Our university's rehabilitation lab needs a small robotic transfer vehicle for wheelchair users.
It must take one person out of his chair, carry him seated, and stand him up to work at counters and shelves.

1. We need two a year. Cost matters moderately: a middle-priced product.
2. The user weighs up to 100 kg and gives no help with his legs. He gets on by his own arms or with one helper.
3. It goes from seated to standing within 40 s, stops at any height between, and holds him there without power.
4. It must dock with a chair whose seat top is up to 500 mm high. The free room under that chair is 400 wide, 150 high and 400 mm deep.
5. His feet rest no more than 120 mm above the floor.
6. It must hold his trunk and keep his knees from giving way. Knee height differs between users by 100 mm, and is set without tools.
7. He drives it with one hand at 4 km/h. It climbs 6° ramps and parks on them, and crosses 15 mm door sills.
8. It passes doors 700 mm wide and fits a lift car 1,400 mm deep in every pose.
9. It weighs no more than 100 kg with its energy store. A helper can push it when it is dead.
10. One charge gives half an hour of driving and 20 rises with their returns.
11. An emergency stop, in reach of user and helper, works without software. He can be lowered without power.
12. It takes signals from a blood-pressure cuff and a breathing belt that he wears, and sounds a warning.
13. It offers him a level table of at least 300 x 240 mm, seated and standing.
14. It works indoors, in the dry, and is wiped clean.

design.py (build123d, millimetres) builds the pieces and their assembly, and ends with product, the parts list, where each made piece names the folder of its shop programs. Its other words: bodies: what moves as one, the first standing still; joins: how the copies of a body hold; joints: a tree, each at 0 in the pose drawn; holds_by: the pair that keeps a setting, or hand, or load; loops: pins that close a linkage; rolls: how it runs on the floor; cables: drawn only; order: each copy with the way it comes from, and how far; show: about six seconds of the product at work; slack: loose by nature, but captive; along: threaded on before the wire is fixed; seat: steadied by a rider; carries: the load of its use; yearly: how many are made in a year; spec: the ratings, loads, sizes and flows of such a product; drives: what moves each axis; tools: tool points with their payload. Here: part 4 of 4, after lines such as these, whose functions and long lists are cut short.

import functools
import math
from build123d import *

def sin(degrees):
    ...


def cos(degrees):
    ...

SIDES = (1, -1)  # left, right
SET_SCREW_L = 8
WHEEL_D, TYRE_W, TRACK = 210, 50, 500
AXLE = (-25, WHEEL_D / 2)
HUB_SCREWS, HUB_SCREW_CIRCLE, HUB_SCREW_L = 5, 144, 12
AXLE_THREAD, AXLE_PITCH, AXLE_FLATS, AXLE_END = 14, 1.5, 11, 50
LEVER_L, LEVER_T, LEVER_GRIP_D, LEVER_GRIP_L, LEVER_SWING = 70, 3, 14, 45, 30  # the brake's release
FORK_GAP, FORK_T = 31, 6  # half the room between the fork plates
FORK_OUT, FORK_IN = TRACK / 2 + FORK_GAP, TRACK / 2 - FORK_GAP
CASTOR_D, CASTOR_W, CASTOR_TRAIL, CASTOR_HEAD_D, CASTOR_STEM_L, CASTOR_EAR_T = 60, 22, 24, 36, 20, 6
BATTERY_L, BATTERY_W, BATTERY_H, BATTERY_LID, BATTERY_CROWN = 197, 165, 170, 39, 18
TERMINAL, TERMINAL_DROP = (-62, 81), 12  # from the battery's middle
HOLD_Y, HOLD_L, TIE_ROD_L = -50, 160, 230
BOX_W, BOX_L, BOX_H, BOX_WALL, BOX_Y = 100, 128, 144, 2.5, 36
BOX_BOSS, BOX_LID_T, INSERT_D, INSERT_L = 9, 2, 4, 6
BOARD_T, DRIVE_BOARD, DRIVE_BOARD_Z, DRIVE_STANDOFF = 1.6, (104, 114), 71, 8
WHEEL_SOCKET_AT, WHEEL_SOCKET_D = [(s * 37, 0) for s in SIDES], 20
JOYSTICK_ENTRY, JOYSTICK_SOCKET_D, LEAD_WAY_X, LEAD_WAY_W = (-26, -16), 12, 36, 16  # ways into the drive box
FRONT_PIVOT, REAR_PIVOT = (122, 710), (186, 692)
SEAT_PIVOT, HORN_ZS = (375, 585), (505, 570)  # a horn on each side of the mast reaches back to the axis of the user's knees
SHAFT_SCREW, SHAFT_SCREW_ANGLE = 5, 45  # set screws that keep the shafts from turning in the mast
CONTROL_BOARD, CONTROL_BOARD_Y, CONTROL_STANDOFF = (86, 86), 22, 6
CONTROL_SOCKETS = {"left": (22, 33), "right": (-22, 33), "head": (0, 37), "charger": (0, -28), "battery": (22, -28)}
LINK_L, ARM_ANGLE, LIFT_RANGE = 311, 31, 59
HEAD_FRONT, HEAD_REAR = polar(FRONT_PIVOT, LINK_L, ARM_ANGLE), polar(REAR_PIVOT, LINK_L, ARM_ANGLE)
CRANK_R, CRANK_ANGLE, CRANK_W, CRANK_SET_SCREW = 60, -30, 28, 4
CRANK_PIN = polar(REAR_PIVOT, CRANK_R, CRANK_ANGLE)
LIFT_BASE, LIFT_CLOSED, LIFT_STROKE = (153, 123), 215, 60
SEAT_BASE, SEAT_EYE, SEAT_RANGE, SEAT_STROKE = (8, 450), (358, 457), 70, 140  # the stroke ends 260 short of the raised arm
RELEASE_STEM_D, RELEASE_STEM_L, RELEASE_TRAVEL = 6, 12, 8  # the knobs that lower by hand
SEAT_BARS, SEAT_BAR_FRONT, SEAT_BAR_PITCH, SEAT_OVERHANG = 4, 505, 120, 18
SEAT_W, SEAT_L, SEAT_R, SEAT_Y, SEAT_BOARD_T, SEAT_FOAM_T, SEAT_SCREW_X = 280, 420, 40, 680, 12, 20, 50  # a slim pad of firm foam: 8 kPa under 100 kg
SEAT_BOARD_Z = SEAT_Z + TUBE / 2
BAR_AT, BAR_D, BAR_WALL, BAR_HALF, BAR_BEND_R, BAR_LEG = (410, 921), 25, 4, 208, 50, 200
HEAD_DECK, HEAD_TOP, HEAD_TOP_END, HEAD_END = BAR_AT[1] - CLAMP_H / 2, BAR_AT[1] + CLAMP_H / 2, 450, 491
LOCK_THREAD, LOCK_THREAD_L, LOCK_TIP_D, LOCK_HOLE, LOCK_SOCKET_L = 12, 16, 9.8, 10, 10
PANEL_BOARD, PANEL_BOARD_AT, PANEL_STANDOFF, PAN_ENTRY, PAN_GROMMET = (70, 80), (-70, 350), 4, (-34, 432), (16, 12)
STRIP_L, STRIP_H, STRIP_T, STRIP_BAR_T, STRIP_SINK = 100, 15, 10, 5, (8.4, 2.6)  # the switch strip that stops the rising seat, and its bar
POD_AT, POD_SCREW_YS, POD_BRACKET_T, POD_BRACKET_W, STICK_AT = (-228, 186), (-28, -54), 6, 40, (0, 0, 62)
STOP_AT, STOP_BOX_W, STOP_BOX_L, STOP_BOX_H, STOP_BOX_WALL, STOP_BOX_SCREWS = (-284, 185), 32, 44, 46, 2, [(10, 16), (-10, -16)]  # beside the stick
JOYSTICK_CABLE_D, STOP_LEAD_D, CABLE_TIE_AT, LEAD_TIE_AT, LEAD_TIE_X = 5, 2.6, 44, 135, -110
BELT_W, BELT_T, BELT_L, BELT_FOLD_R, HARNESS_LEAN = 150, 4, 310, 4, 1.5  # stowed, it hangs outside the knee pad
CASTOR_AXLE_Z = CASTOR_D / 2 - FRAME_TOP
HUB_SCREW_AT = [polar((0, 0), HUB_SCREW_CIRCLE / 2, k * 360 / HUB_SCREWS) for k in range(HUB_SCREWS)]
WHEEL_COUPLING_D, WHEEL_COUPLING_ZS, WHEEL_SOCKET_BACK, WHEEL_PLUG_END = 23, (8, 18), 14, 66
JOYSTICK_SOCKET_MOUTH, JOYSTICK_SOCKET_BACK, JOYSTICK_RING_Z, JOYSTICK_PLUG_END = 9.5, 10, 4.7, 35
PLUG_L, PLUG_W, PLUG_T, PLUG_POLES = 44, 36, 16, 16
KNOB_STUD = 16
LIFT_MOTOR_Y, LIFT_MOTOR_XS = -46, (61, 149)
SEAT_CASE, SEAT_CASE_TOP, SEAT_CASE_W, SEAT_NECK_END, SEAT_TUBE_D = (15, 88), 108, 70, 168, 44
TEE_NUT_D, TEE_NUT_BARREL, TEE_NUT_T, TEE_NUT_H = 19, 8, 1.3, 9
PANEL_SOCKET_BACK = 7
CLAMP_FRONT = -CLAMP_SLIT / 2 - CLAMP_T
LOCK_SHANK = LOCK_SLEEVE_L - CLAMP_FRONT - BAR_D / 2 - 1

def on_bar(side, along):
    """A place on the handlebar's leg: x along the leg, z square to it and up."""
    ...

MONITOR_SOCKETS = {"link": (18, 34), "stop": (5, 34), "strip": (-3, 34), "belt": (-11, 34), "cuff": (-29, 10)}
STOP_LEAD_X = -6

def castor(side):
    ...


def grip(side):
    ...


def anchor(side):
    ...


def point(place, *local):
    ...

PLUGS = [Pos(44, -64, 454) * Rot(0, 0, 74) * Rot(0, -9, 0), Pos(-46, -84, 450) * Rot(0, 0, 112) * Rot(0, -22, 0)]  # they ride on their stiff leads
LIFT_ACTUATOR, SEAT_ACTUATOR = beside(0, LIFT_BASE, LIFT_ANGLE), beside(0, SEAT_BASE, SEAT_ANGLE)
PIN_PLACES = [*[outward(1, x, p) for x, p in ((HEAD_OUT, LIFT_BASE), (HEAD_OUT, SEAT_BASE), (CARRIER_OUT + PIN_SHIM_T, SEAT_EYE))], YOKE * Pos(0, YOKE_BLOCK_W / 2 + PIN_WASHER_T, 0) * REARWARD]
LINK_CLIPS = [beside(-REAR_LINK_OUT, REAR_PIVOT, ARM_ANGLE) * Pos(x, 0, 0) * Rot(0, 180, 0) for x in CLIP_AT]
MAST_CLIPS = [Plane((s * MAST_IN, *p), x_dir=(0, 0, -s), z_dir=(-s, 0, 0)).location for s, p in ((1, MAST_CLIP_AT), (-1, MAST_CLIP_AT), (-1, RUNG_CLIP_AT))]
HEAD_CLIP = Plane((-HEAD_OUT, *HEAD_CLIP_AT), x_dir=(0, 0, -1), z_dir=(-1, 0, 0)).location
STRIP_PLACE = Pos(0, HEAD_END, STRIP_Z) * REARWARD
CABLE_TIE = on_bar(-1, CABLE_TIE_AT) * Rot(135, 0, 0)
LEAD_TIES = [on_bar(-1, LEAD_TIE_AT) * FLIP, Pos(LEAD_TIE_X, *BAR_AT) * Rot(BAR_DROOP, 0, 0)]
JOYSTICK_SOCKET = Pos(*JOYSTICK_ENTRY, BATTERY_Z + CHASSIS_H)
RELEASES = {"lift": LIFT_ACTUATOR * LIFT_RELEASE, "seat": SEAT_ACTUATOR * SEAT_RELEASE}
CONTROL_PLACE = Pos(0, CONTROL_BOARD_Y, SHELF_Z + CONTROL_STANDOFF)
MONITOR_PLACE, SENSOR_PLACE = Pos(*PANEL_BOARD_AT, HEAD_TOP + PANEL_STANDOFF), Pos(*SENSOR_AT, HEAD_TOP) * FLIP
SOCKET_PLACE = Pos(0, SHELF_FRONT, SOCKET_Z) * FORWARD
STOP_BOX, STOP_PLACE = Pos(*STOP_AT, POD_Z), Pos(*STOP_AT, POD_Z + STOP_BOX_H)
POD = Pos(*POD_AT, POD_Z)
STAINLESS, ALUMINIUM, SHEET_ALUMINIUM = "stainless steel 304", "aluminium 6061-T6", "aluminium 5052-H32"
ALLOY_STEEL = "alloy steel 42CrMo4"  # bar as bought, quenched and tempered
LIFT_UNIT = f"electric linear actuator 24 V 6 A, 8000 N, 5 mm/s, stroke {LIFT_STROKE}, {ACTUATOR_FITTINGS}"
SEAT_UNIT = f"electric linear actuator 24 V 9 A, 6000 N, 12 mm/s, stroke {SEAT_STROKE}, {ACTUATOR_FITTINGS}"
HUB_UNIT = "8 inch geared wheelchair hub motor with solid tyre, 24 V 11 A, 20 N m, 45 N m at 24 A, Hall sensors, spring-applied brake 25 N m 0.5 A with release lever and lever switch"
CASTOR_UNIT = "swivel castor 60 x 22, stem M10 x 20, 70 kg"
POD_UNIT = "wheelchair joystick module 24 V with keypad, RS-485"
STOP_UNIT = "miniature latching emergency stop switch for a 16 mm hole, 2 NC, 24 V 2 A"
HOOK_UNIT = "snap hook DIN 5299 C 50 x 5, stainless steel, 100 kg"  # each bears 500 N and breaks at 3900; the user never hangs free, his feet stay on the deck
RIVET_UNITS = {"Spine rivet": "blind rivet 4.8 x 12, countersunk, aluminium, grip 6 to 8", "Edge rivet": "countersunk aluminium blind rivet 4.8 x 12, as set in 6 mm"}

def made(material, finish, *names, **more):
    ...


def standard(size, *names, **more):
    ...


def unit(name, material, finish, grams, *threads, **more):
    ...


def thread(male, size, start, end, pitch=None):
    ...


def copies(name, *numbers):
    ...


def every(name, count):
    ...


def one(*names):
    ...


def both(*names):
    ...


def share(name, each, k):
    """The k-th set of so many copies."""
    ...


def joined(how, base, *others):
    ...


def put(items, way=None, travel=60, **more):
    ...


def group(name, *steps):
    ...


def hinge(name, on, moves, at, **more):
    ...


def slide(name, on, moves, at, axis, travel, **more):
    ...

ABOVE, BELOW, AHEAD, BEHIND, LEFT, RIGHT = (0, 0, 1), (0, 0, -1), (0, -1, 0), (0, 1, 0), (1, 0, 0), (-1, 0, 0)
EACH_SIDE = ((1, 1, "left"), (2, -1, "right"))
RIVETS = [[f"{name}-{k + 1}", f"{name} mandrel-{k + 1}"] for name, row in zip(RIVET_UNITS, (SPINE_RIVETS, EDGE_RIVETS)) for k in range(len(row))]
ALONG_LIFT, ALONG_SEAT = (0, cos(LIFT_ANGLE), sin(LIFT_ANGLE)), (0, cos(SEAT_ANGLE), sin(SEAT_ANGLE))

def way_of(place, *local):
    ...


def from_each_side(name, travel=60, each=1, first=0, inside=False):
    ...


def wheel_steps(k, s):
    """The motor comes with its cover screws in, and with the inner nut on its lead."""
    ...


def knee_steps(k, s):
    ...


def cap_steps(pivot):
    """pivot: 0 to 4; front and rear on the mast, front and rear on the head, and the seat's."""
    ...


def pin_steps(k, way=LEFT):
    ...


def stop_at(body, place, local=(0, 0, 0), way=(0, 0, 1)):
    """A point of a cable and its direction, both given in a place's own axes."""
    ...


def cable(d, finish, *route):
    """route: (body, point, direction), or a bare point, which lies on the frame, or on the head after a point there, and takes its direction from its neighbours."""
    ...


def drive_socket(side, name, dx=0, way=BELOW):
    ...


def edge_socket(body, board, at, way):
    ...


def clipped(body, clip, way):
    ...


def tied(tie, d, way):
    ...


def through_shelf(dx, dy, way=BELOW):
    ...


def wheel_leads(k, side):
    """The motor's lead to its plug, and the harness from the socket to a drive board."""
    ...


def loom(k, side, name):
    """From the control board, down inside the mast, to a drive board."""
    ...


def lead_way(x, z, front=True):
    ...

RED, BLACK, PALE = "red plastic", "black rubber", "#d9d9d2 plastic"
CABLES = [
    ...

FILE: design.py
    cable(3, BLACK, drive_socket(1, "guard", way=ABOVE), ("frame", (LEAD_WAY_X - 4, BOX_Y + BOX_L / 2, 336), BEHIND), ("frame", (0, 124, 336), RIGHT),
          lead_way(4 - LEAD_WAY_X, 336, False), drive_socket(-1, "guard")),
    *[lead for k, s, side in EACH_SIDE for lead in (*wheel_leads(k, s), loom(k, s, side))],
    cable(5, BLACK, stop_at("lift actuator", LIFT_ACTUATOR, (140, LIFT_MOTOR_Y, 22)), ("frame", (39, 190, 258), AHEAD), lead_way(LEAD_WAY_X, 254, False), drive_socket(1, "actuator")),
    cable(5, PALE, stop_at("seat actuator", SEAT_ACTUATOR, (SEAT_CASE[1] - 18, SEAT_CASE_TOP + 14, 10), BEHIND), ("frame", (-39, 134, 540), BELOW), ("frame", (-39, 134, 300), BELOW),
          lead_way(-LEAD_WAY_X, 266, False), (-38, 36, 252), drive_socket(-1, "actuator")),
    # The joystick's cable hangs 765 long from the handlebar; the raised arm asks 730
    cable(JOYSTICK_CABLE_D, BLACK, stop_at("head", POD, (0, 36, 33), BEHIND), (-250, 290, 902), (-244, 335, 908), tied(CABLE_TIE, JOYSTICK_CABLE_D, RIGHT), (-212, 396, 938), (-186, 378, 938),
          ("head", (-166, 356, 880), (0.15, -0.25, -1)), ("frame", (-140, 40, 480), (0.3, -0.6, -0.7)), (-62, -14, 440), stop_at("frame", JOYSTICK_SOCKET, (0, 0, JOYSTICK_PLUG_END), BELOW)),
    cable(4, BLACK, stop_at("frame", JOYSTICK_SOCKET, (0, 0, -JOYSTICK_SOCKET_BACK), BELOW), (-32, 8, 334), drive_socket(-1, "link")),
    # The head cable is longest with the arm down, and crosses to the head on the pivot's axis
    cable(4, BLACK, edge_socket("frame", CONTROL_PLACE, CONTROL_SOCKETS["head"], BEHIND), through_shelf(-3, 4), (-12, 98, 632), (-34, 134, 622), clipped("frame", MAST_CLIPS[2], LEFT),
          ("frame", (-40, 164, 718), (0, 0.7, 0.7)), *[clipped("rear links", place, RIGHT) for place in LINK_CLIPS], ("head", (-80, *HEAD_REAR), (0, 0.3, 1)), clipped("head", HEAD_CLIP, RIGHT),
          ("head", (PAN_ENTRY[0] + 2.5, PAN_ENTRY[1], HEAD_TOP + 1), (-0.2, -0.3, 1)), edge_socket("head", MONITOR_PLACE, MONITOR_SOCKETS["link"], AHEAD)),
    cable(STOP_LEAD_D, BLACK, stop_at("head", STOP_PLACE, (-3.5, -4.5, -33), BELOW), stop_at("head", STOP_BOX, (STOP_LEAD_X, STOP_BOX_L / 2, STOP_LEAD_D / 2), BEHIND),
          tied(LEAD_TIES[0], STOP_LEAD_D, RIGHT), stop_at("head", on_bar(-1, CABLE_TIE_AT), (0, -BAR_D / 2 - 3, 0), RIGHT), (-209, BAR_AT[0] + 1, BAR_AT[1]), tied(LEAD_TIES[1], STOP_LEAD_D, LEFT),
          (-56, 428, 922), ("head", (PAN_ENTRY[0] - 2.5, PAN_ENTRY[1], HEAD_TOP + 1), (-0.1, -0.3, 1)), edge_socket("head", MONITOR_PLACE, MONITOR_SOCKETS["stop"], AHEAD)),
    cable(2, BLACK, stop_at("head", STRIP_PLACE, (-STRIP_L / 2, 0, STRIP_BAR_T + 4), RIGHT), (-62, 480, 902), (-44, 452, 924),
          ("head", (PAN_ENTRY[0] - 3, PAN_ENTRY[1] + 3.2, HEAD_TOP + 1), (-0.1, -0.3, 1)), (-56, 414, HEAD_TOP + 7), edge_socket("head", MONITOR_PLACE, MONITOR_SOCKETS["strip"], AHEAD)),
    cable(2, BLACK, stop_at("head", SENSOR_PLACE, (0, 1, -6.5), (0, 1, 0)), edge_socket("head", MONITOR_PLACE, MONITOR_SOCKETS["belt"], AHEAD)),
    cable(2.4, BLACK, stop_at("head", SENSOR_PLACE, (-1, 0, -6.5), (-1, 0.5, 0)), ("head", (-113, 385, HEAD_TOP + 7), AHEAD), edge_socket("head", MONITOR_PLACE, MONITOR_SOCKETS["cuff"], LEFT)),
    cable(3, RED, stop_at("frame", SOCKET_PLACE, (0, 0, -PANEL_SOCKET_BACK), BELOW), edge_socket("frame", CONTROL_PLACE, CONTROL_SOCKETS["charger"], BEHIND)),
]

product = {
    "name": "Lift and transfer vehicle",
    "yearly": 2,
    "pieces": {
        **made(STAINLESS, "stainless steel", "Front tube", "Spine", "Keel", "Side rail", "Taper rail", "Strut", "Side tie", "Middle tie", "Tail spine", "Tail tube", "Outer fork plate",
               "Inner fork plate", "Fork arm", "Castor ear", "Mast pad", "Battery tray", "Tray corner", "Backing bar", "Hold-down bar", "Mast foot", "Mast side", "Nose bar", "Stop bar", "Lift ear",
               "Seat ear", "Knee post", "Knob boss", "Knee slider", "Knee bar", "Knee tab", "Shelf", "Shelf bar", "Lid", "Rear link", "Link tie", "Yoke block", "Yoke bar",
               "Seat carrier", "Seat tongue", "Seat bar", "Seat rail"),
        **made("structural steel S355", "chrome", "Handlebar", "Grip", "Harness anchor", "Pod bracket"),
        **made("stainless steel 303", "stainless steel", "Head shaft", "Pivot cap", "Front spacer", "Rear spacer", "Head spacer", "Seat spacer"),
        **made(ALLOY_STEEL, "nickel", "Mast shaft", "Actuator pin", "Crank pin"),
        **made("stainless steel 303", "stainless steel", "Lock screw", threads=[thread(True, LOCK_THREAD, (0, 0, LOCK_THREAD_L - LOCK_SHANK), (0, 0, -LOCK_SHANK))]),
        **made(ALUMINIUM, "aluminium", "Bar clamp", threads=[thread(False, LOCK_THREAD, (CLAMP_FRONT, 0, 0), (-BAR_D / 2, 0, 0))]),
        **made(ALUMINIUM, "aluminium", "Front link", "Head", "Tray arm", "Strip bar"),
        **made(SHEET_ALUMINIUM, "aluminium", "Deck", "Drive chassis", "Tray pan"),
        **made("rubber", "#3a3c3f rubber", "Tread"),
        **made("PA12", "black plastic", "Drive cover", "Switchgear cover", "Knee shell", "Stop housing"),
        **made("acetal (POM)", "black plastic", "Lock sleeve", "Drive lid"),
        **made("plywood", "walnut", "Tray"),
        **made("plywood", "plywood", "Seat board"),
        **made("foam", "grey foam", "Seat foam", "Knee foam"),
        **made("leather", "#1d1e20 plastic", "Seat cover", "Knee cover"),
        **made("fabric", "#1d1e20 fabric", "Strap", "Belt strap", "Belt"),
        **made("FR4", "green", "Drive board", "Control board", "Monitor board"),
        "Castor head": unit(CASTOR_UNIT, "steel", "zinc steel", 55, thread(True, 10, (0, 0, 0), (0, 0, CASTOR_STEM_L))),
        "Castor fork": unit(CASTOR_UNIT, "steel", "zinc steel", 90),
        "Castor wheel": unit(CASTOR_UNIT, "polyurethane", "#a39a6a plastic", 55),
        "Hub axle": unit(HUB_UNIT, "steel and copper", "zinc steel", 1900, *[thread(True, AXLE_THREAD, (0, 0, s * FORK_GAP), (0, 0, s * AXLE_END), AXLE_PITCH) for s in SIDES]),
        "Hub shell": unit(HUB_UNIT, "aluminium and steel", "aluminium", 1100, *[thread(False, 4, (*p, TYRE_W / 2), (*p, TYRE_W / 2 - HUB_SCREW_L - 1)) for p in HUB_SCREW_AT]),
        "Tyre": unit(HUB_UNIT, "polyurethane", "#c4c6bd rubber", 560),
        "Brake lever": unit(HUB_UNIT, "steel", "zinc steel", 90),
        "Wheel socket": unit("keyed hybrid panel socket M23, 3 poles of 30 A and 8 signal poles", "zinc", "nickel", 45,
                             thread(True, WHEEL_SOCKET_D, (0, 0, -10), (0, 0, -0.5), 1.5), thread(True, WHEEL_COUPLING_D, (0, 0, 4), (0, 0, WHEEL_COUPLING_ZS[1]), 1)),
        "Wheel socket nut": unit("panel nut M20 x 1.5", "brass", "nickel", 6, thread(False, WHEEL_SOCKET_D, (0, 0, 0), (0, 0, 4), 1.5)),
        "Wheel plug": unit("keyed hybrid plug M23 with cord grip, 3 poles of 30 A and 8 signal poles", "zinc", "nickel", 110, thread(False, WHEEL_COUPLING_D, *[(0, 0, z) for z in WHEEL_COUPLING_ZS], 1)),
        "Joystick socket": unit("keyed aviation panel socket GX12, 6 poles, 125 V 3 A", "zinc", "nickel", 6, thread(True, JOYSTICK_SOCKET_D, (0, 0, 0.5), (0, 0, JOYSTICK_SOCKET_MOUTH), 1)),
        "Joystick socket nut": unit("panel nut M12 x 1", "brass", "nickel", 1, thread(False, JOYSTICK_SOCKET_D, (0, 0, 0), (0, 0, 2), 1)),
        "Joystick plug": unit("keyed aviation plug GX12 with cord grip, 6 poles, 125 V 3 A", "zinc", "nickel", 11, thread(False, JOYSTICK_SOCKET_D, (0, 0, JOYSTICK_RING_Z), (0, 0, JOYSTICK_SOCKET_MOUTH), 1)),

        "Battery": unit("sealed lead-acid battery 12 V 40 Ah, 197 x 165 x 170, M6 terminals", "ABS and lead", "#2b2d2f plastic", 12500,
                        *[thread(False, 6, (TERMINAL[0], s * TERMINAL[1], BATTERY_H - TERMINAL_DROP), (TERMINAL[0], s * TERMINAL[1], BATTERY_H - TERMINAL_DROP - 13)) for s in SIDES]),
        "Terminal fuse": unit("cube fuse for a battery terminal, 40 A, 58 V, breaks 2000 A, hole 8.4", "ceramic and copper", "grey plastic", 12),
        "Fuse bush": unit("insulating shoulder bush M6 for a cube fuse", "PA6-GF30", "black plastic", 0.7),
        "Terminal boot": unit("battery terminal boot for a cube fuse, red", "rubber", "red plastic", 4),
        "Plus lug": unit("angled cable lug 6 mm2, M8, clear sleeve", "copper", "#d9d9d2 plastic", 6),
        "Minus lug": unit("angled cable lug 6 mm2, M6, black sleeve", "copper", "black plastic", 6),
        "Battery plug": unit("two-pole battery connector 50 A, keyed, mated pair", "PC", "#e4e4e2 plastic", 60),
        "Contactor": unit("sealed DC contactor 50 A, coil 24 V 0.2 A", "PA6 and copper", "black plastic", 150),
        "Fuse holder": unit("fuse block with a blade fuse 5 A and a minus stud, 58 V", "PA6 and copper", "black plastic", 40),
        "Lift actuator case": unit(LIFT_UNIT, "aluminium and steel", "dark grey paint", 1450),
        "Lift actuator rod": unit(LIFT_UNIT, "steel C45, hard chromed", "chrome", 330),
        "Lift release knob": unit(LIFT_UNIT, "PA6 and steel", "red plastic", 8),
        "Seat actuator case": unit(SEAT_UNIT, "PA6 and steel", "#d9d9d2 plastic", 1500),
        "Seat actuator tube": unit(SEAT_UNIT, "aluminium", "aluminium", 330),
        "Seat actuator rod": unit(SEAT_UNIT, "hard chromed tube with a bronze eye", "chrome", 500),
        "Seat release knob": unit(SEAT_UNIT, "PA6 and steel", "red plastic", 8),
        "Joystick pod": unit(POD_UNIT, "PC-ABS", "black plastic", 430, *[thread(False, 5, (0, y, 0), (0, y, 12)) for y in POD_SCREW_YS]),
        "Joystick gaiter": unit(POD_UNIT, "rubber", "black rubber", 8),
        "Joystick": unit(POD_UNIT, "PA6", "#3c3e40 plastic", 16),
        "Stop button body": unit(STOP_UNIT, "PA6", "black plastic", 10, thread(True, 16, (0, 0, -9.5), (0, 0, -0.5), 1)),
        "Stop button head": unit(STOP_UNIT, "PA6", "red plastic", 6),
        "Stop button nut": unit(STOP_UNIT, "PA6", "grey plastic", 1.5, thread(False, 16, (0, 0, 0), (0, 0, 4), 1)),
        "Switch strip": unit(f"rubber switch strip {STRIP_L} x {STRIP_H} x {STRIP_T}, four-wire, 24 V, adhesive back", "rubber", "black rubber", 15),
        "Snap hook": unit(HOOK_UNIT, "stainless steel", "stainless steel", 13),
        "Snap hook gate": unit(HOOK_UNIT, "stainless steel", "stainless steel", 3.5),
        "Strap ring": unit("forged triangle link for 50 mm webbing, black steel, 5000 N", "steel", "blackened steel", 43),
        "Buckle": unit("ladder buckle for 50 mm webbing, stainless steel, 5000 N", "stainless steel", "stainless steel", 45),
        "Shim": unit("shim ring 15 x 21 x 1, steel, DIN 988", "steel", "steel", 1.33),
        "Pin shim": unit("shim ring 12 x 18 x 1.5, steel, DIN 988", "steel", "steel", 1.66),
        "Pivot bush": unit("flanged composite bush 15 x 17 x 9, flange 23", "mild steel strip with sintered bronze and PTFE lining", "tin-plated steel", 4.8),
        "Yoke bush": unit("flanged composite bush 12 x 14 x 7, flange 20", "mild steel strip with sintered bronze and PTFE lining", "tin-plated steel", 3.3),
        **{name: unit(sold, "aluminium AlMg3.5", "aluminium", 0.65, set=True) for name, sold in RIVET_UNITS.items()},
        **{f"{name} mandrel": unit(sold, "mild steel", "zinc steel", 0.76) for name, sold in RIVET_UNITS.items()},
        "Clamp knob": unit("fluted knob 25 with stud M8 x 16", "PA6 and steel", "black plastic", 16, thread(True, 8, (0, 0, 0), (0, 0, -KNOB_STUD))),
        "Tee nut": unit("press-in tee nut M6 x 9 with a knurled barrel, flange 19", "mild steel", "zinc steel", 3.8, thread(False, 6, (0, 0, TEE_NUT_T - TEE_NUT_H), (0, 0, TEE_NUT_T))),
        "Square plug": unit("tube plug 25 x 25, ribbed", "LDPE", "black plastic", 3),
        "Tongue plug": unit("tube plug 40 x 25, ribbed", "LDPE", "black plastic", 5),
        "Grip plug": unit("tube plug 22, ribbed, domed", "rubber", "#3c3e40 plastic", 3),
        "Bar plug": unit("tube plug 25 x 4, ribbed, flat", "rubber", "#3c3e40 plastic", 3),
        "Rail plug": unit("tube plug 19 x 1.5, ribbed, flat", "rubber", "black rubber", 2),
        "Sensor socket": unit("keyed circular panel socket M8, 8 poles, 30 V 1.5 A", "brass", "nickel", 4, thread(True, 8, (0, 0, -5), (0, 0, -0.5), 1)),
        "Charging socket": unit("keyed circular panel socket M8, 3 poles, 60 V 4 A", "brass", "nickel", 4, thread(True, 8, (0, 0, -5), (0, 0, -0.5), 1)),
        "Grommet": unit("rubber grommet for a 25 mm hole, 25 x 19, 2 mm panel", "rubber", "black rubber", 3, flexible=True),
        "Pan grommet": unit("rubber grommet for a 16 mm hole, 16 x 12, 1.5 mm panel", "rubber", "black rubber", 1.3, flexible=True),
        **dict.fromkeys(("Cable tie", "Lead tie"), unit("cable tie 3.6 x 140, nylon, 180 N", "PA6", "black plastic", 0.7, flexible=True)),
        "Cable clip": unit("nylon P-clip 4 mm, 10 wide, M4, black", "PA6", "black plastic", 0.6, flexible=True),
        "Socket nut": unit("panel nut M8 x 1", "brass", "nickel", 1, thread(False, 8, (0, 0, 0), (0, 0, 2), 1)),
        **standard("ISO4032 M14x1.5", "Axle nut"),
        **standard("ISO10511 M4", "Switchgear nut"),
        **standard("ISO7040 M10", "Castor nut"),
        **standard("ISO7040 M8", "Tie rod nut", "Pin nut"),
        **standard("ISO7089 M8", "Nut washer"),
        **standard("ISO7089 M12", "Pin washer"),
        **standard(f"ROD M8x{TIE_ROD_L}", "Tie rod"),
        **standard("CLINCH M4", "Clinch nut"),
        **standard("CLINCH M3", "Lid nut"),  # these, and the standoffs in the shelf, are of the hardened kind for stainless sheet
        **standard(f"INSERT M3x{INSERT_L}", "Drive lid insert", "Switchgear cover insert", "Stop housing insert"),
        **standard("INSERT M6x10", "Knee insert"),
        **standard(f"STANDOFF M3x{DRIVE_STANDOFF}", "Drive standoff"),
        **standard(f"STANDOFF M3x{CONTROL_STANDOFF}", "Control standoff"),
        **standard(f"STANDOFF M3x{PANEL_STANDOFF}", "Monitor standoff"),
        **standard("ISO10642 M5x20", "Tray screw"),
        **standard(f"ISO4026 M{CRANK_SET_SCREW}x{SET_SCREW_L}", "Crank set screw"),
        **standard(f"ISO4026 M{SHAFT_SCREW}x{SET_SCREW_L}", "Shaft set screw"),
        **standard("ISO7380 M3x5", "Board screw"),
        **standard("ISO7380 M3x6", "Lid screw"),
        **standard("ISO7380 M3x8", "Drive lid screw", "Switchgear cover screw"),
        **standard("ISO7380 M3x12", "Stop housing screw"),
        **standard("ISO7380 M4x8", "Drive box screw", "Clip screw", "Strip screw"),
        **standard("ISO7380 M4x12", "Switchgear screw"),
        **standard(f"ISO7380 M4x{HUB_SCREW_L}", "Hub screw", finish="blackened steel"),
        **standard("ISO7380 M5x12", "Shelf screw"),
        **standard("ISO7380 M5x16", "Pod screw"),
        **standard("ISO7380 M6x8", "Battery tray screw"),
        **standard("ISO7380 M6x12", "Seat screw"),
        **standard("ISO7380 M6x16", "Knee screw", finish="stainless steel"),
        **standard("ISO4762 M6x12", "Terminal screw"),
        **standard("ISO4762 M6x16", "Tray arm screw"),
        **standard("ISO4762 M6x25", "Fuse screw"),
        **standard("ISO4762 M6x35", "Clamp screw"),
        **standard("ISO4762 M8x16", "Cap screw"),
        **standard("ISO4762 M10x20", "Foot bolt"),
    },
    "bodies": {
        "frame": one("Front tube"),
        **{f"{side} wheel": [f"Hub shell-{k}", f"Tyre-{k}", *share("Hub screw", HUB_SCREWS, k)] for k, s, side in EACH_SIDE},
        **{f"{side} brake lever": [f"Brake lever-{k}"] for k, s, side in EACH_SIDE},
        **{f"{side} castor {part}": [f"Castor {part}-{k}"] for k, s, side in EACH_SIDE for part in ("fork", "wheel")},
        "rear links": [*both("Rear link", "Link tie", "Crank pin", "Crank set screw", "Cable clip", "Clip screw"), *copies("Pivot bush", 5, 6, 7, 8)],
        "front link": [*one("Front link"), *copies("Pivot bush", 1, 2, 3, 4)],
        "head": [*one("Head", "Bar clamp", "Lock sleeve", "Lock screw", "Handlebar", "Pod bracket", "Joystick pod", "Joystick gaiter", "Stop housing", "Stop button body", "Stop button nut",
                      "Tray pan", "Pan grommet", "Sensor socket", "Monitor board", "Tray arm", "Tray", "Belt", "Belt strap", "Cable tie", "Strip bar", "Switch strip"), "Socket nut-2", "Cable clip-6", "Clip screw-6",
                 *both("Head shaft", "Head spacer", "Shim", "Grip", "Grip plug", "Bar plug", "Harness anchor", "Pod screw", "Stop housing insert", "Stop housing screw", "Tray arm screw", "Lead tie"),
                 *both("Snap hook", "Snap hook gate", "Strap", "Strap ring", "Buckle", "Strip screw"),
                 *share("Pivot cap", 4, 2), *share("Cap screw", 4, 2), *share("Board screw", 4, 4), *every("Clamp screw", 4), *every("Monitor standoff", 4), *every("Tray screw", 4)],
        "lift actuator": one("Lift actuator case"),
        "lift rod": [*one("Lift actuator rod", "Yoke block"), *both("Yoke bar", "Yoke bush"), "Actuator pin-4", "Pin washer-1", "Nut washer-4", "Pin nut-4"],
        "seat": [*one("Seat tongue", "Seat board", "Seat foam", "Seat cover", "Pin shim"), *both("Seat carrier", "Seat rail", "Tongue plug"), *every("Seat bar", 2 * SEAT_BARS),
                 *every("Rail plug", 4), *every("Tee nut", 4), *every("Seat screw", 4), *copies("Pivot bush", 9, 10), "Actuator pin-3", "Nut washer-3", "Pin nut-3"],
        "seat actuator": one("Seat actuator case", "Seat actuator tube"),
        "seat rod": one("Seat actuator rod"),
        **{f"{name} release": one(f"{name.title()} release knob") for name in RELEASES},
        **{f"{side} plug": [f"Battery plug-{k}"] for k, s, side in EACH_SIDE},
        "stick": one("Joystick"),
        "stop button": one("Stop button head"),
    },
    "joins": [  # all welds are TIG
        *joined("weld", "Front tube-1", *both("Spine", "Keel", "Side rail", "Strut", "Outer fork plate", "Inner fork plate", "Mast pad")),
        *joined("weld", "Tail tube-1", *both("Spine", "Castor ear"), "Tail spine-1"),
        *joined("weld", "Middle tie-1", *both("Spine"), "Tail spine-1"),
        *joined("glue", "Deck-1", "Tread-1"),
        *[[rivet, mandrel, "crimp"] for rivet, mandrel in RIVETS],
        *joined("weld", "Battery tray-1", *every("Tray corner", 4), "Backing bar-1"),
        *joined("weld", "Mast foot-1", *both("Mast side", "Lift ear", "Knee post")),
        *joined("weld", "Nose bar-1", *both("Mast side", "Seat ear")),
        *joined("weld", "Stop bar-1", *both("Mast side")),
        *joined("weld", "Shelf-1", "Shelf bar-1"),
        *joined("weld", "Yoke block-1", *both("Yoke bar")),
        *joined("weld", "Seat tongue-1", *both("Seat carrier"), *every("Seat bar", 2 * SEAT_BARS)),
        *joined("weld", "Handlebar-1", *both("Grip", "Harness anchor"), "Pod bracket-1"),
        *joined("press", "Drive chassis-1", *every("Clinch nut", 4), *every("Drive standoff", 8)),
        *joined("press", "Shelf-1", *every("Control standoff", 4)),
        *joined("press", "Lid-1", *every("Lid nut", 4)),
        *joined("press", "Drive cover-1", *every("Drive lid insert", 8)),  # melted in, as are the other inserts
        *joined("press", "Switchgear cover-1", *both("Switchgear cover insert")),
        *joined("press", "Stop housing-1", *both("Stop housing insert")),
        *joined("press", "Tray pan-1", *every("Monitor standoff", 4)),
        *joined("snap", "Shelf-1", "Grommet-1"),
        *joined("snap", "Tray pan-1", "Pan grommet-1"),
        *joined("press", "Handlebar-1", *both("Bar plug")),
        *joined("press", "Front link-1", *every("Pivot bush", 4)),
        *joined("press", "Seat tongue-1", *both("Tongue plug")),
        *joined("press", "Seat board-1", *every("Tee nut", 4)),
        *joined("glue", "Seat board-1", "Seat foam-1", "Seat cover-1"),
        *joined("clamp", "Handlebar-1", "Bar clamp-1"),
        *joined("glue", "Strip bar-1", "Switch strip-1"),
        *joined("tie", "Handlebar-1", "Cable tie-1", *both("Lead tie")),
        *joined("sew", "Belt-1", "Belt strap-1"),
        *joined("linked", "Snap hook-2", *both("Strap ring")),
        *[join for k, s, side in EACH_SIDE for join in (
            *joined("weld", f"Side rail-{k}", f"Taper rail-{k}", f"Strut-{k}", f"Side tie-{k}"),
            *joined("weld", f"Spine-{k}", f"Keel-{k}", f"Taper rail-{k}", f"Side tie-{k}", f"Mast pad-{k}"),
            *joined("weld", f"Outer fork plate-{k}", f"Fork arm-{k}"),
            *joined("weld", f"Knee post-{k}", f"Mast side-{k}", f"Knob boss-{k}"),
            *joined("weld", f"Knee bar-{k}", f"Knee slider-{k}", *share("Knee tab", 2, k)),
            *joined("weld", f"Rear link-{k}", *both("Link tie")),
            *joined("weld", f"Seat rail-{k}", *share("Seat bar", SEAT_BARS, k)),
            *joined("press", f"Rear link-{k}", *copies("Pivot bush", 4 + k, 6 + k)),
            *joined("press", f"Seat carrier-{k}", f"Pivot bush-{8 + k}"),
            *joined("press", f"Yoke bar-{k}", f"Yoke bush-{k}"),
            *joined("press", f"Knee shell-{k}", *share("Knee insert", 4, k)),
            *joined("glue", f"Knee shell-{k}", f"Knee foam-{k}", f"Knee cover-{k}"),
            *joined("press", f"Knee bar-{k}", f"Square plug-{k}"),
            *joined("press", f"Grip-{k}", f"Grip plug-{k}"),
            *joined("press", f"Plus lug-{k}", f"Terminal boot-{k}"),
            *joined("press", f"Seat rail-{k}", *share("Rail plug", 2, k)),
            *joined("linked", f"Harness anchor-{k}", f"Snap hook-{k}"),
            *joined("tie", f"Buckle-{k}", f"Strap-{k}", "Belt strap-1"),  # the webbing is wound round its bars
            *joined("tie", f"Strap ring-{k}", f"Strap-{k}"))],
    ],
    "joints": [
        *[hinge(f"{side} wheel", "frame", f"{side} wheel", (s * TRACK / 2, *AXLE)) for k, s, side in EACH_SIDE],
        *[hinge(f"{side} brake release", "frame", f"{side} brake lever", (s * FORK_IN, *AXLE), range=[-LEVER_SWING, 0], holds_by=[f"Brake lever-{k}", f"Hub axle-{k}"]) for k, s, side in EACH_SIDE],
        *[hinge(f"{side} castor swivel", "frame", f"{side} castor fork", point(castor(s), 0, 0, -5), axis=[0, 0, 1]) for k, s, side in EACH_SIDE],
        *[hinge(f"{side} castor wheel", f"{side} castor fork", f"{side} castor wheel", point(castor(s), CASTOR_TRAIL, 0, CASTOR_AXLE_Z)) for k, s, side in EACH_SIDE],
        hinge("lift", "frame", "rear links", (0, *REAR_PIVOT), range=[0, LIFT_RANGE]),
        hinge("front link", "frame", "front link", (0, *FRONT_PIVOT)),
        hinge("head", "rear links", "head", (0, *HEAD_REAR)),
        hinge("lift actuator", "frame", "lift actuator", (0, *LIFT_BASE)),
        slide("lift rod", "lift actuator", "lift rod", (0, *LIFT_BASE), ALONG_LIFT, LIFT_STROKE),
        hinge("seat", "frame", "seat", (0, *SEAT_PIVOT), range=[0, SEAT_RANGE], after={"lift": LIFT_RANGE}),  # the guard lead enforces this order
        hinge("seat actuator", "frame", "seat actuator", (0, *SEAT_BASE)),
        slide("seat rod", "seat actuator", "seat rod", (0, *SEAT_BASE), ALONG_SEAT, SEAT_STROKE),
        *[slide(f"{name} release", f"{name} actuator", f"{name} release", place.position, way_of(place, 0, 0, 1), RELEASE_TRAVEL,
                holds_by=one(f"{name.title()} release knob", f"{name.title()} actuator case")) for name, place in RELEASES.items()],  # a spring inside draws each knob back
        *[{"name": f"{side} plug", "type": "ball", "on": "frame", "moves": f"{side} plug", "at": point(PLUGS[k - 1], PLUG_L, 0, 0), "axis": way_of(PLUGS[k - 1], 1, 0, 0),
           "range": [-5, 5], "slack": True} for k, s, side in EACH_SIDE],
        {"name": "stick", "type": "ball", "on": "head", "moves": "stick", "at": point(POD, *STICK_AT), "axis": [0, 0, 1], "range": [-10, 10],
         "holds_by": ["Joystick-1", "Joystick pod-1"]},  # a spring in the pod centres it, and every move stops when it or a key is let go
        slide("stop button", "head", "stop button", point(STOP_PLACE, 0, 0, 27), BELOW, 4, holds_by=one("Stop button head", "Stop button body")),
    ],
    "loops": [
        {"between": ["front link", "head"], "at": [0, *HEAD_FRONT], "axis": [1, 0, 0]},
        {"between": ["lift rod", "rear links"], "at": [0, *CRANK_PIN], "axis": [1, 0, 0]},
        {"between": ["seat rod", "seat"], "at": [0, *SEAT_EYE], "axis": [1, 0, 0]},
    ],
    "drives": [
        *[{"joint": f"{side} wheel", "by": [f"Hub axle-{k}", f"Hub shell-{k}"], "rated": 20, "peak": 45, "speed": 606, "brake": True} for k, s, side in EACH_SIDE],  # 4 km/h
        # The actuators have no brake of their own: worm and lead screw lock themselves
        {"joint": "lift", "by": ["Lift actuator case-1", "Lift actuator rod-1"], "rated": 370, "peak": 370, "speed": 5, "brake": True},  # 8000 N on a lever of 47 mm at the least
        {"joint": "seat", "by": ["Seat actuator case-1", "Seat actuator rod-1"], "rated": 460, "peak": 460, "speed": 5, "brake": True},  # 6000 N on a lever of 77 mm at the least, and of 128 with the seat level
    ],
    "tools": [{"on": "Handlebar-1", "at": [0, *point(anchor(1), 0, 0, 0)[1:]], "payload_kg": 100}, {"on": "Seat board-1", "at": [0, SEAT_Y, SEAT_BOARD_Z + SEAT_BOARD_T], "payload_kg": 100}],
    "rolls": {"along": [0, -1, 0], "wheels": [*[[f"{side} wheel", f"Tyre-{k}"] for k, s, side in EACH_SIDE], *[[f"{side} castor wheel", f"Castor wheel-{k}"] for k, s, side in EACH_SIDE]]},
    "carries": [{"on": ["Seat board-1"], "newtons": 1000}, {"on": both("Harness anchor"), "newtons": 1000}, {"on": ["Deck-1"], "newtons": 1000}],
    "cables": CABLES,
    "order": [  # the axle nuts, and all screws in tapped metal but those of terminals, boards and lids, get thread locker
        put("Front tube-1"), put(both("Spine", "Side rail"), BEHIND), put(["Middle tie-1", *both("Side tie")], ABOVE), put("Tail tube-1", BEHIND), put("Tail spine-1", ABOVE),
        put(both("Taper rail", "Strut"), ABOVE), put(both("Keel"), BELOW), *from_each_side("Outer fork plate"), *from_each_side("Fork arm"), put(both("Inner fork plate", "Castor ear", "Mast pad"), ABOVE),
        group("mast", put("Mast foot-1"), put(both("Lift ear"), ABOVE), put(both("Mast side"), ABOVE), put(one("Nose bar", "Stop bar"), AHEAD), put(both("Seat ear"), ABOVE),
              *from_each_side("Knee post"), *from_each_side("Knob boss"), *[step for name in ("Cable clip", "Clip screw") for step in (put(f"{name}-3", RIGHT, 15), put(copies(name, 4, 5), LEFT, 15))]),
        put("Deck-1", ABOVE), *[put(rivet, ABOVE, 20) for rivet in RIVETS], put("Tread-1", ABOVE), put("@mast", ABOVE), put(every("Foot bolt", 4), ABOVE, 30),
        *[put([f"Castor {part}-{k}" for part in ("head", "fork", "wheel")], BELOW, 120) for k, s, side in EACH_SIDE], put(both("Castor nut"), ABOVE, 25),
        group("drive unit", put("Drive chassis-1"), put(share("Clinch nut", 2, 1), ABOVE, 10), put(share("Clinch nut", 2, 2), BELOW, 10), *from_each_side("Drive standoff", 15, 4, inside=True),
              *from_each_side("Drive board", 40), *from_each_side("Board screw", 15, 4)),
        group("drive cover", put("Drive cover-1"), *from_each_side("Drive lid insert", 10, 4), put("Joystick socket-1", BELOW, 20), put("Joystick socket nut-1", ABOVE, 15)),
        group("power pack", put("Battery tray-1"), put(every("Tray corner", 4), ABOVE), put("Backing bar-1", BELOW), put(both("Wheel socket"), BELOW, 20), put(both("Wheel socket nut"), ABOVE, 20),
              put("@drive unit", ABOVE), put(share("Drive box screw", 2, 1), BELOW, 15), put(one("Contactor", "Fuse holder"), ABOVE), put(every("Switchgear screw", 4), ABOVE, 15), put(every("Switchgear nut", 4), BELOW, 15),
              put("@drive cover", ABOVE, 160), put(share("Drive box screw", 2, 2), ABOVE, 15)),
        put("@power pack", path=[[0, 0, 16.5], [0, -260, 0]]), *from_each_side("Battery tray screw", 20, 2),
        *[step for k, s, side in EACH_SIDE for step in wheel_steps(k, s)],
        group("yoke", put("Yoke block-1"), *from_each_side("Yoke bar"), *from_each_side("Yoke bush", 15, inside=True)),
        group("lift drive", put(one("Lift actuator case", "Lift actuator rod", "Lift release knob")), put("@yoke", ALONG_LIFT), put("Pin washer-1", way_of(PIN_PLACES[3], 0, 0, 1), 15), *pin_steps(4, way_of(PIN_PLACES[3], 0, 0, 1))),
        put("@lift drive", path=[[0, 6, 30], [0, 150, 0]]), *pin_steps(1),
        put(one("Seat actuator case", "Seat actuator tube", "Seat actuator rod", "Seat release knob"), path=[[0, 0, 52], [0, -460, 0]]), *pin_steps(2),
        group("rear links", put("Rear link-1"), put(both("Link tie"), RIGHT), put("Rear link-2", RIGHT), *from_each_side("Pivot bush", 15, first=4), *from_each_side("Pivot bush", 15, first=6, inside=True)),
        put("@rear links", ABOVE, 120), put(both("Rear spacer"), ABOVE), put("Mast shaft-2", LEFT, 130), *cap_steps(1),
        *from_each_side("Crank pin", 30), put(both("Crank set screw"), (0, cos(CRANK_ANGLE), sin(CRANK_ANGLE)), 15),
        group("seat pad", put("Seat board-1"), put(every("Tee nut", 4), ABOVE, 20), put("Seat foam-1", ABOVE), put("Seat cover-1", ABOVE, 80)),
        group("seat", put("Seat tongue-1"), *from_each_side("Seat bar", each=SEAT_BARS), *from_each_side("Seat carrier", 20), put(both("Seat rail"), BEHIND, SEAT_L), *from_each_side("Pivot bush", 15, first=8),
              put([*copies("Rail plug", 1, 3), "Tongue plug-1"], AHEAD, 20), put([*copies("Rail plug", 2, 4), "Tongue plug-2"], BEHIND, 20), put("@seat pad", ABOVE, 40), put(every("Seat screw", 4), BELOW, 45)),
        put("@seat", BEHIND), put(both("Seat spacer"), ABOVE), put("Mast shaft-3", LEFT, 130), *cap_steps(4), put("Pin shim-1", LEFT, 15), *pin_steps(3),
        group("front link", put("Front link-1"), *from_each_side("Pivot bush", 15), *from_each_side("Pivot bush", 15, first=2)),
        put("@front link", ABOVE, 80), put(both("Front spacer"), ABOVE), put("Mast shaft-1", LEFT, 130), *cap_steps(0),
        put(every("Shaft set screw", 6), (0, cos(SHAFT_SCREW_ANGLE), sin(SHAFT_SCREW_ANGLE)), 15),
        put("Head-1", ABOVE, 90), put(both("Shim"), BELOW, 40), put(both("Head shaft"), LEFT, 90), *from_each_side("Head spacer", 30), *cap_steps(2), *cap_steps(3),
        put(copies("Cable clip", 1, 2, 6), RIGHT, 20), put(copies("Clip screw", 1, 2, 6), RIGHT, 20),
        put("Strip bar-1", BEHIND, 30), put(both("Strip screw"), BEHIND, 20), put("Switch strip-1", BEHIND, 20),
        group("handlebar", put("Handlebar-1"), put([*both("Grip"), "Pod bracket-1"], ABOVE), put(both("Harness anchor"), BELOW),
              *[put(f"{name}-{k}", way_of(place, 1, 0, 0), 20) for k, s, side in EACH_SIDE for name, place in (("Grip plug", grip(s)), ("Bar plug", on_bar(s, 0)))]),
        put("@handlebar", AHEAD, 40), put("Bar clamp-1", AHEAD), put(every("Clamp screw", 4), AHEAD, 45), put("Lock sleeve-1", AHEAD, 40), put("Lock screw-1", AHEAD, 80),
        put(one("Joystick pod", "Joystick gaiter", "Joystick"), AHEAD, 120), put(both("Pod screw"), BELOW, 20),
        group("stop", put("Stop housing-1"), put(both("Stop housing insert"), BELOW, 10), put(one("Stop button body", "Stop button head"), ABOVE, 45), put("Stop button nut-1", BELOW, 50)),
        put("@stop", ABOVE), put(both("Stop housing screw"), BELOW, 20), put(["Cable tie-1", *both("Lead tie")], in_place="tied"),
        group("monitor", put("Tray pan-1"), put(every("Monitor standoff", 4), BELOW, 10), put("Pan grommet-1", ABOVE, 20), put("Sensor socket-1", BELOW, 20), put("Socket nut-2", ABOVE, 20),
              put("Monitor board-1", ABOVE, 25), put(share("Board screw", 4, 4), ABOVE, 15)),
        put("@monitor", ABOVE), put("Tray arm-1", ABOVE), put(both("Tray arm screw"), ABOVE, 30), put("Tray-1", ABOVE), put(every("Tray screw", 4), ABOVE, 30),
        group("lid", put("Lid-1"), *from_each_side("Lid nut", 10, 2, inside=True), put("Charging socket-1", AHEAD, 20), put("Socket nut-1", BEHIND, 20)),
        group("control box", put("Shelf-1"), put("Shelf bar-1", BELOW), put(every("Control standoff", 4), BELOW, 10), put("Grommet-1", ABOVE, 15), put("Control board-1", ABOVE, 30), put(share("Board screw", 4, 3), ABOVE, 15)),
        put("@control box", AHEAD, 40), *from_each_side("Shelf screw", 20, 2),
        *[step for k, s, side in EACH_SIDE for step in knee_steps(k, s)],
        # The lids go on once every lead is plugged in
        put("Joystick plug-1", ABOVE, 15), put("@lid", ABOVE, 35), *from_each_side("Lid screw", 10, 2), *from_each_side("Drive lid", 20), *from_each_side("Drive lid screw", 15, 4),
        group("switchgear cover", put("Switchgear cover-1"), put(both("Switchgear cover insert"), BELOW, 10)), put("@switchgear cover", AHEAD, 80), put(both("Switchgear cover screw"), BELOW, 15),
        put(both("Battery"), path=[[0, 0, 28], [0, -260, 0]]), put("Hold-down bar-1", AHEAD), put("Tie rod-1", BELOW, TIE_ROD_L + 10), put("Tie rod nut-1", BELOW, 20), put("Tie rod nut-2", ABOVE, 20),
        put(both("Terminal fuse"), ABOVE, 30), put(both("Plus lug", "Minus lug"), ABOVE, 30), put(both("Fuse bush"), ABOVE, 30), put(both("Fuse screw", "Terminal screw"), ABOVE, 40),
        put(both("Terminal boot"), ABOVE, 40), put(both("Battery plug"), ABOVE),
        group("harness", put([*both("Buckle"), "Strap ring-1"]), put("Strap ring-2", RIGHT, 20), put(both("Strap"), in_place="threaded"), put("Belt strap-1", in_place="threaded"), put("Belt-1", BEHIND, BELT_W)),
        put("@harness", RIGHT),
        *[put([f"Snap hook-{k}", f"Snap hook gate-{k}"], in_place="opened") for k, s, side in EACH_SIDE],  # hooked in with the gate pressed open
    ],
    "show": [
        {"move": {"roll": 500}, "seconds": 1.2},
        {"move": {"lift": LIFT_RANGE}, "seconds": 1.1},
        {"move": {"seat": SEAT_RANGE}, "seconds": 1.2},
        {"move": {"roll": 650}, "seconds": 0.8},
        {"move": {"seat": 0}, "seconds": 1},
        {"move": {"lift": 0}, "seconds": 0.9},
    ],
    "spec": {
        "grams": 80000,
        "size": [600, 1100, 1000],
        "volts": 24,
        "watts": 500,
    },
}
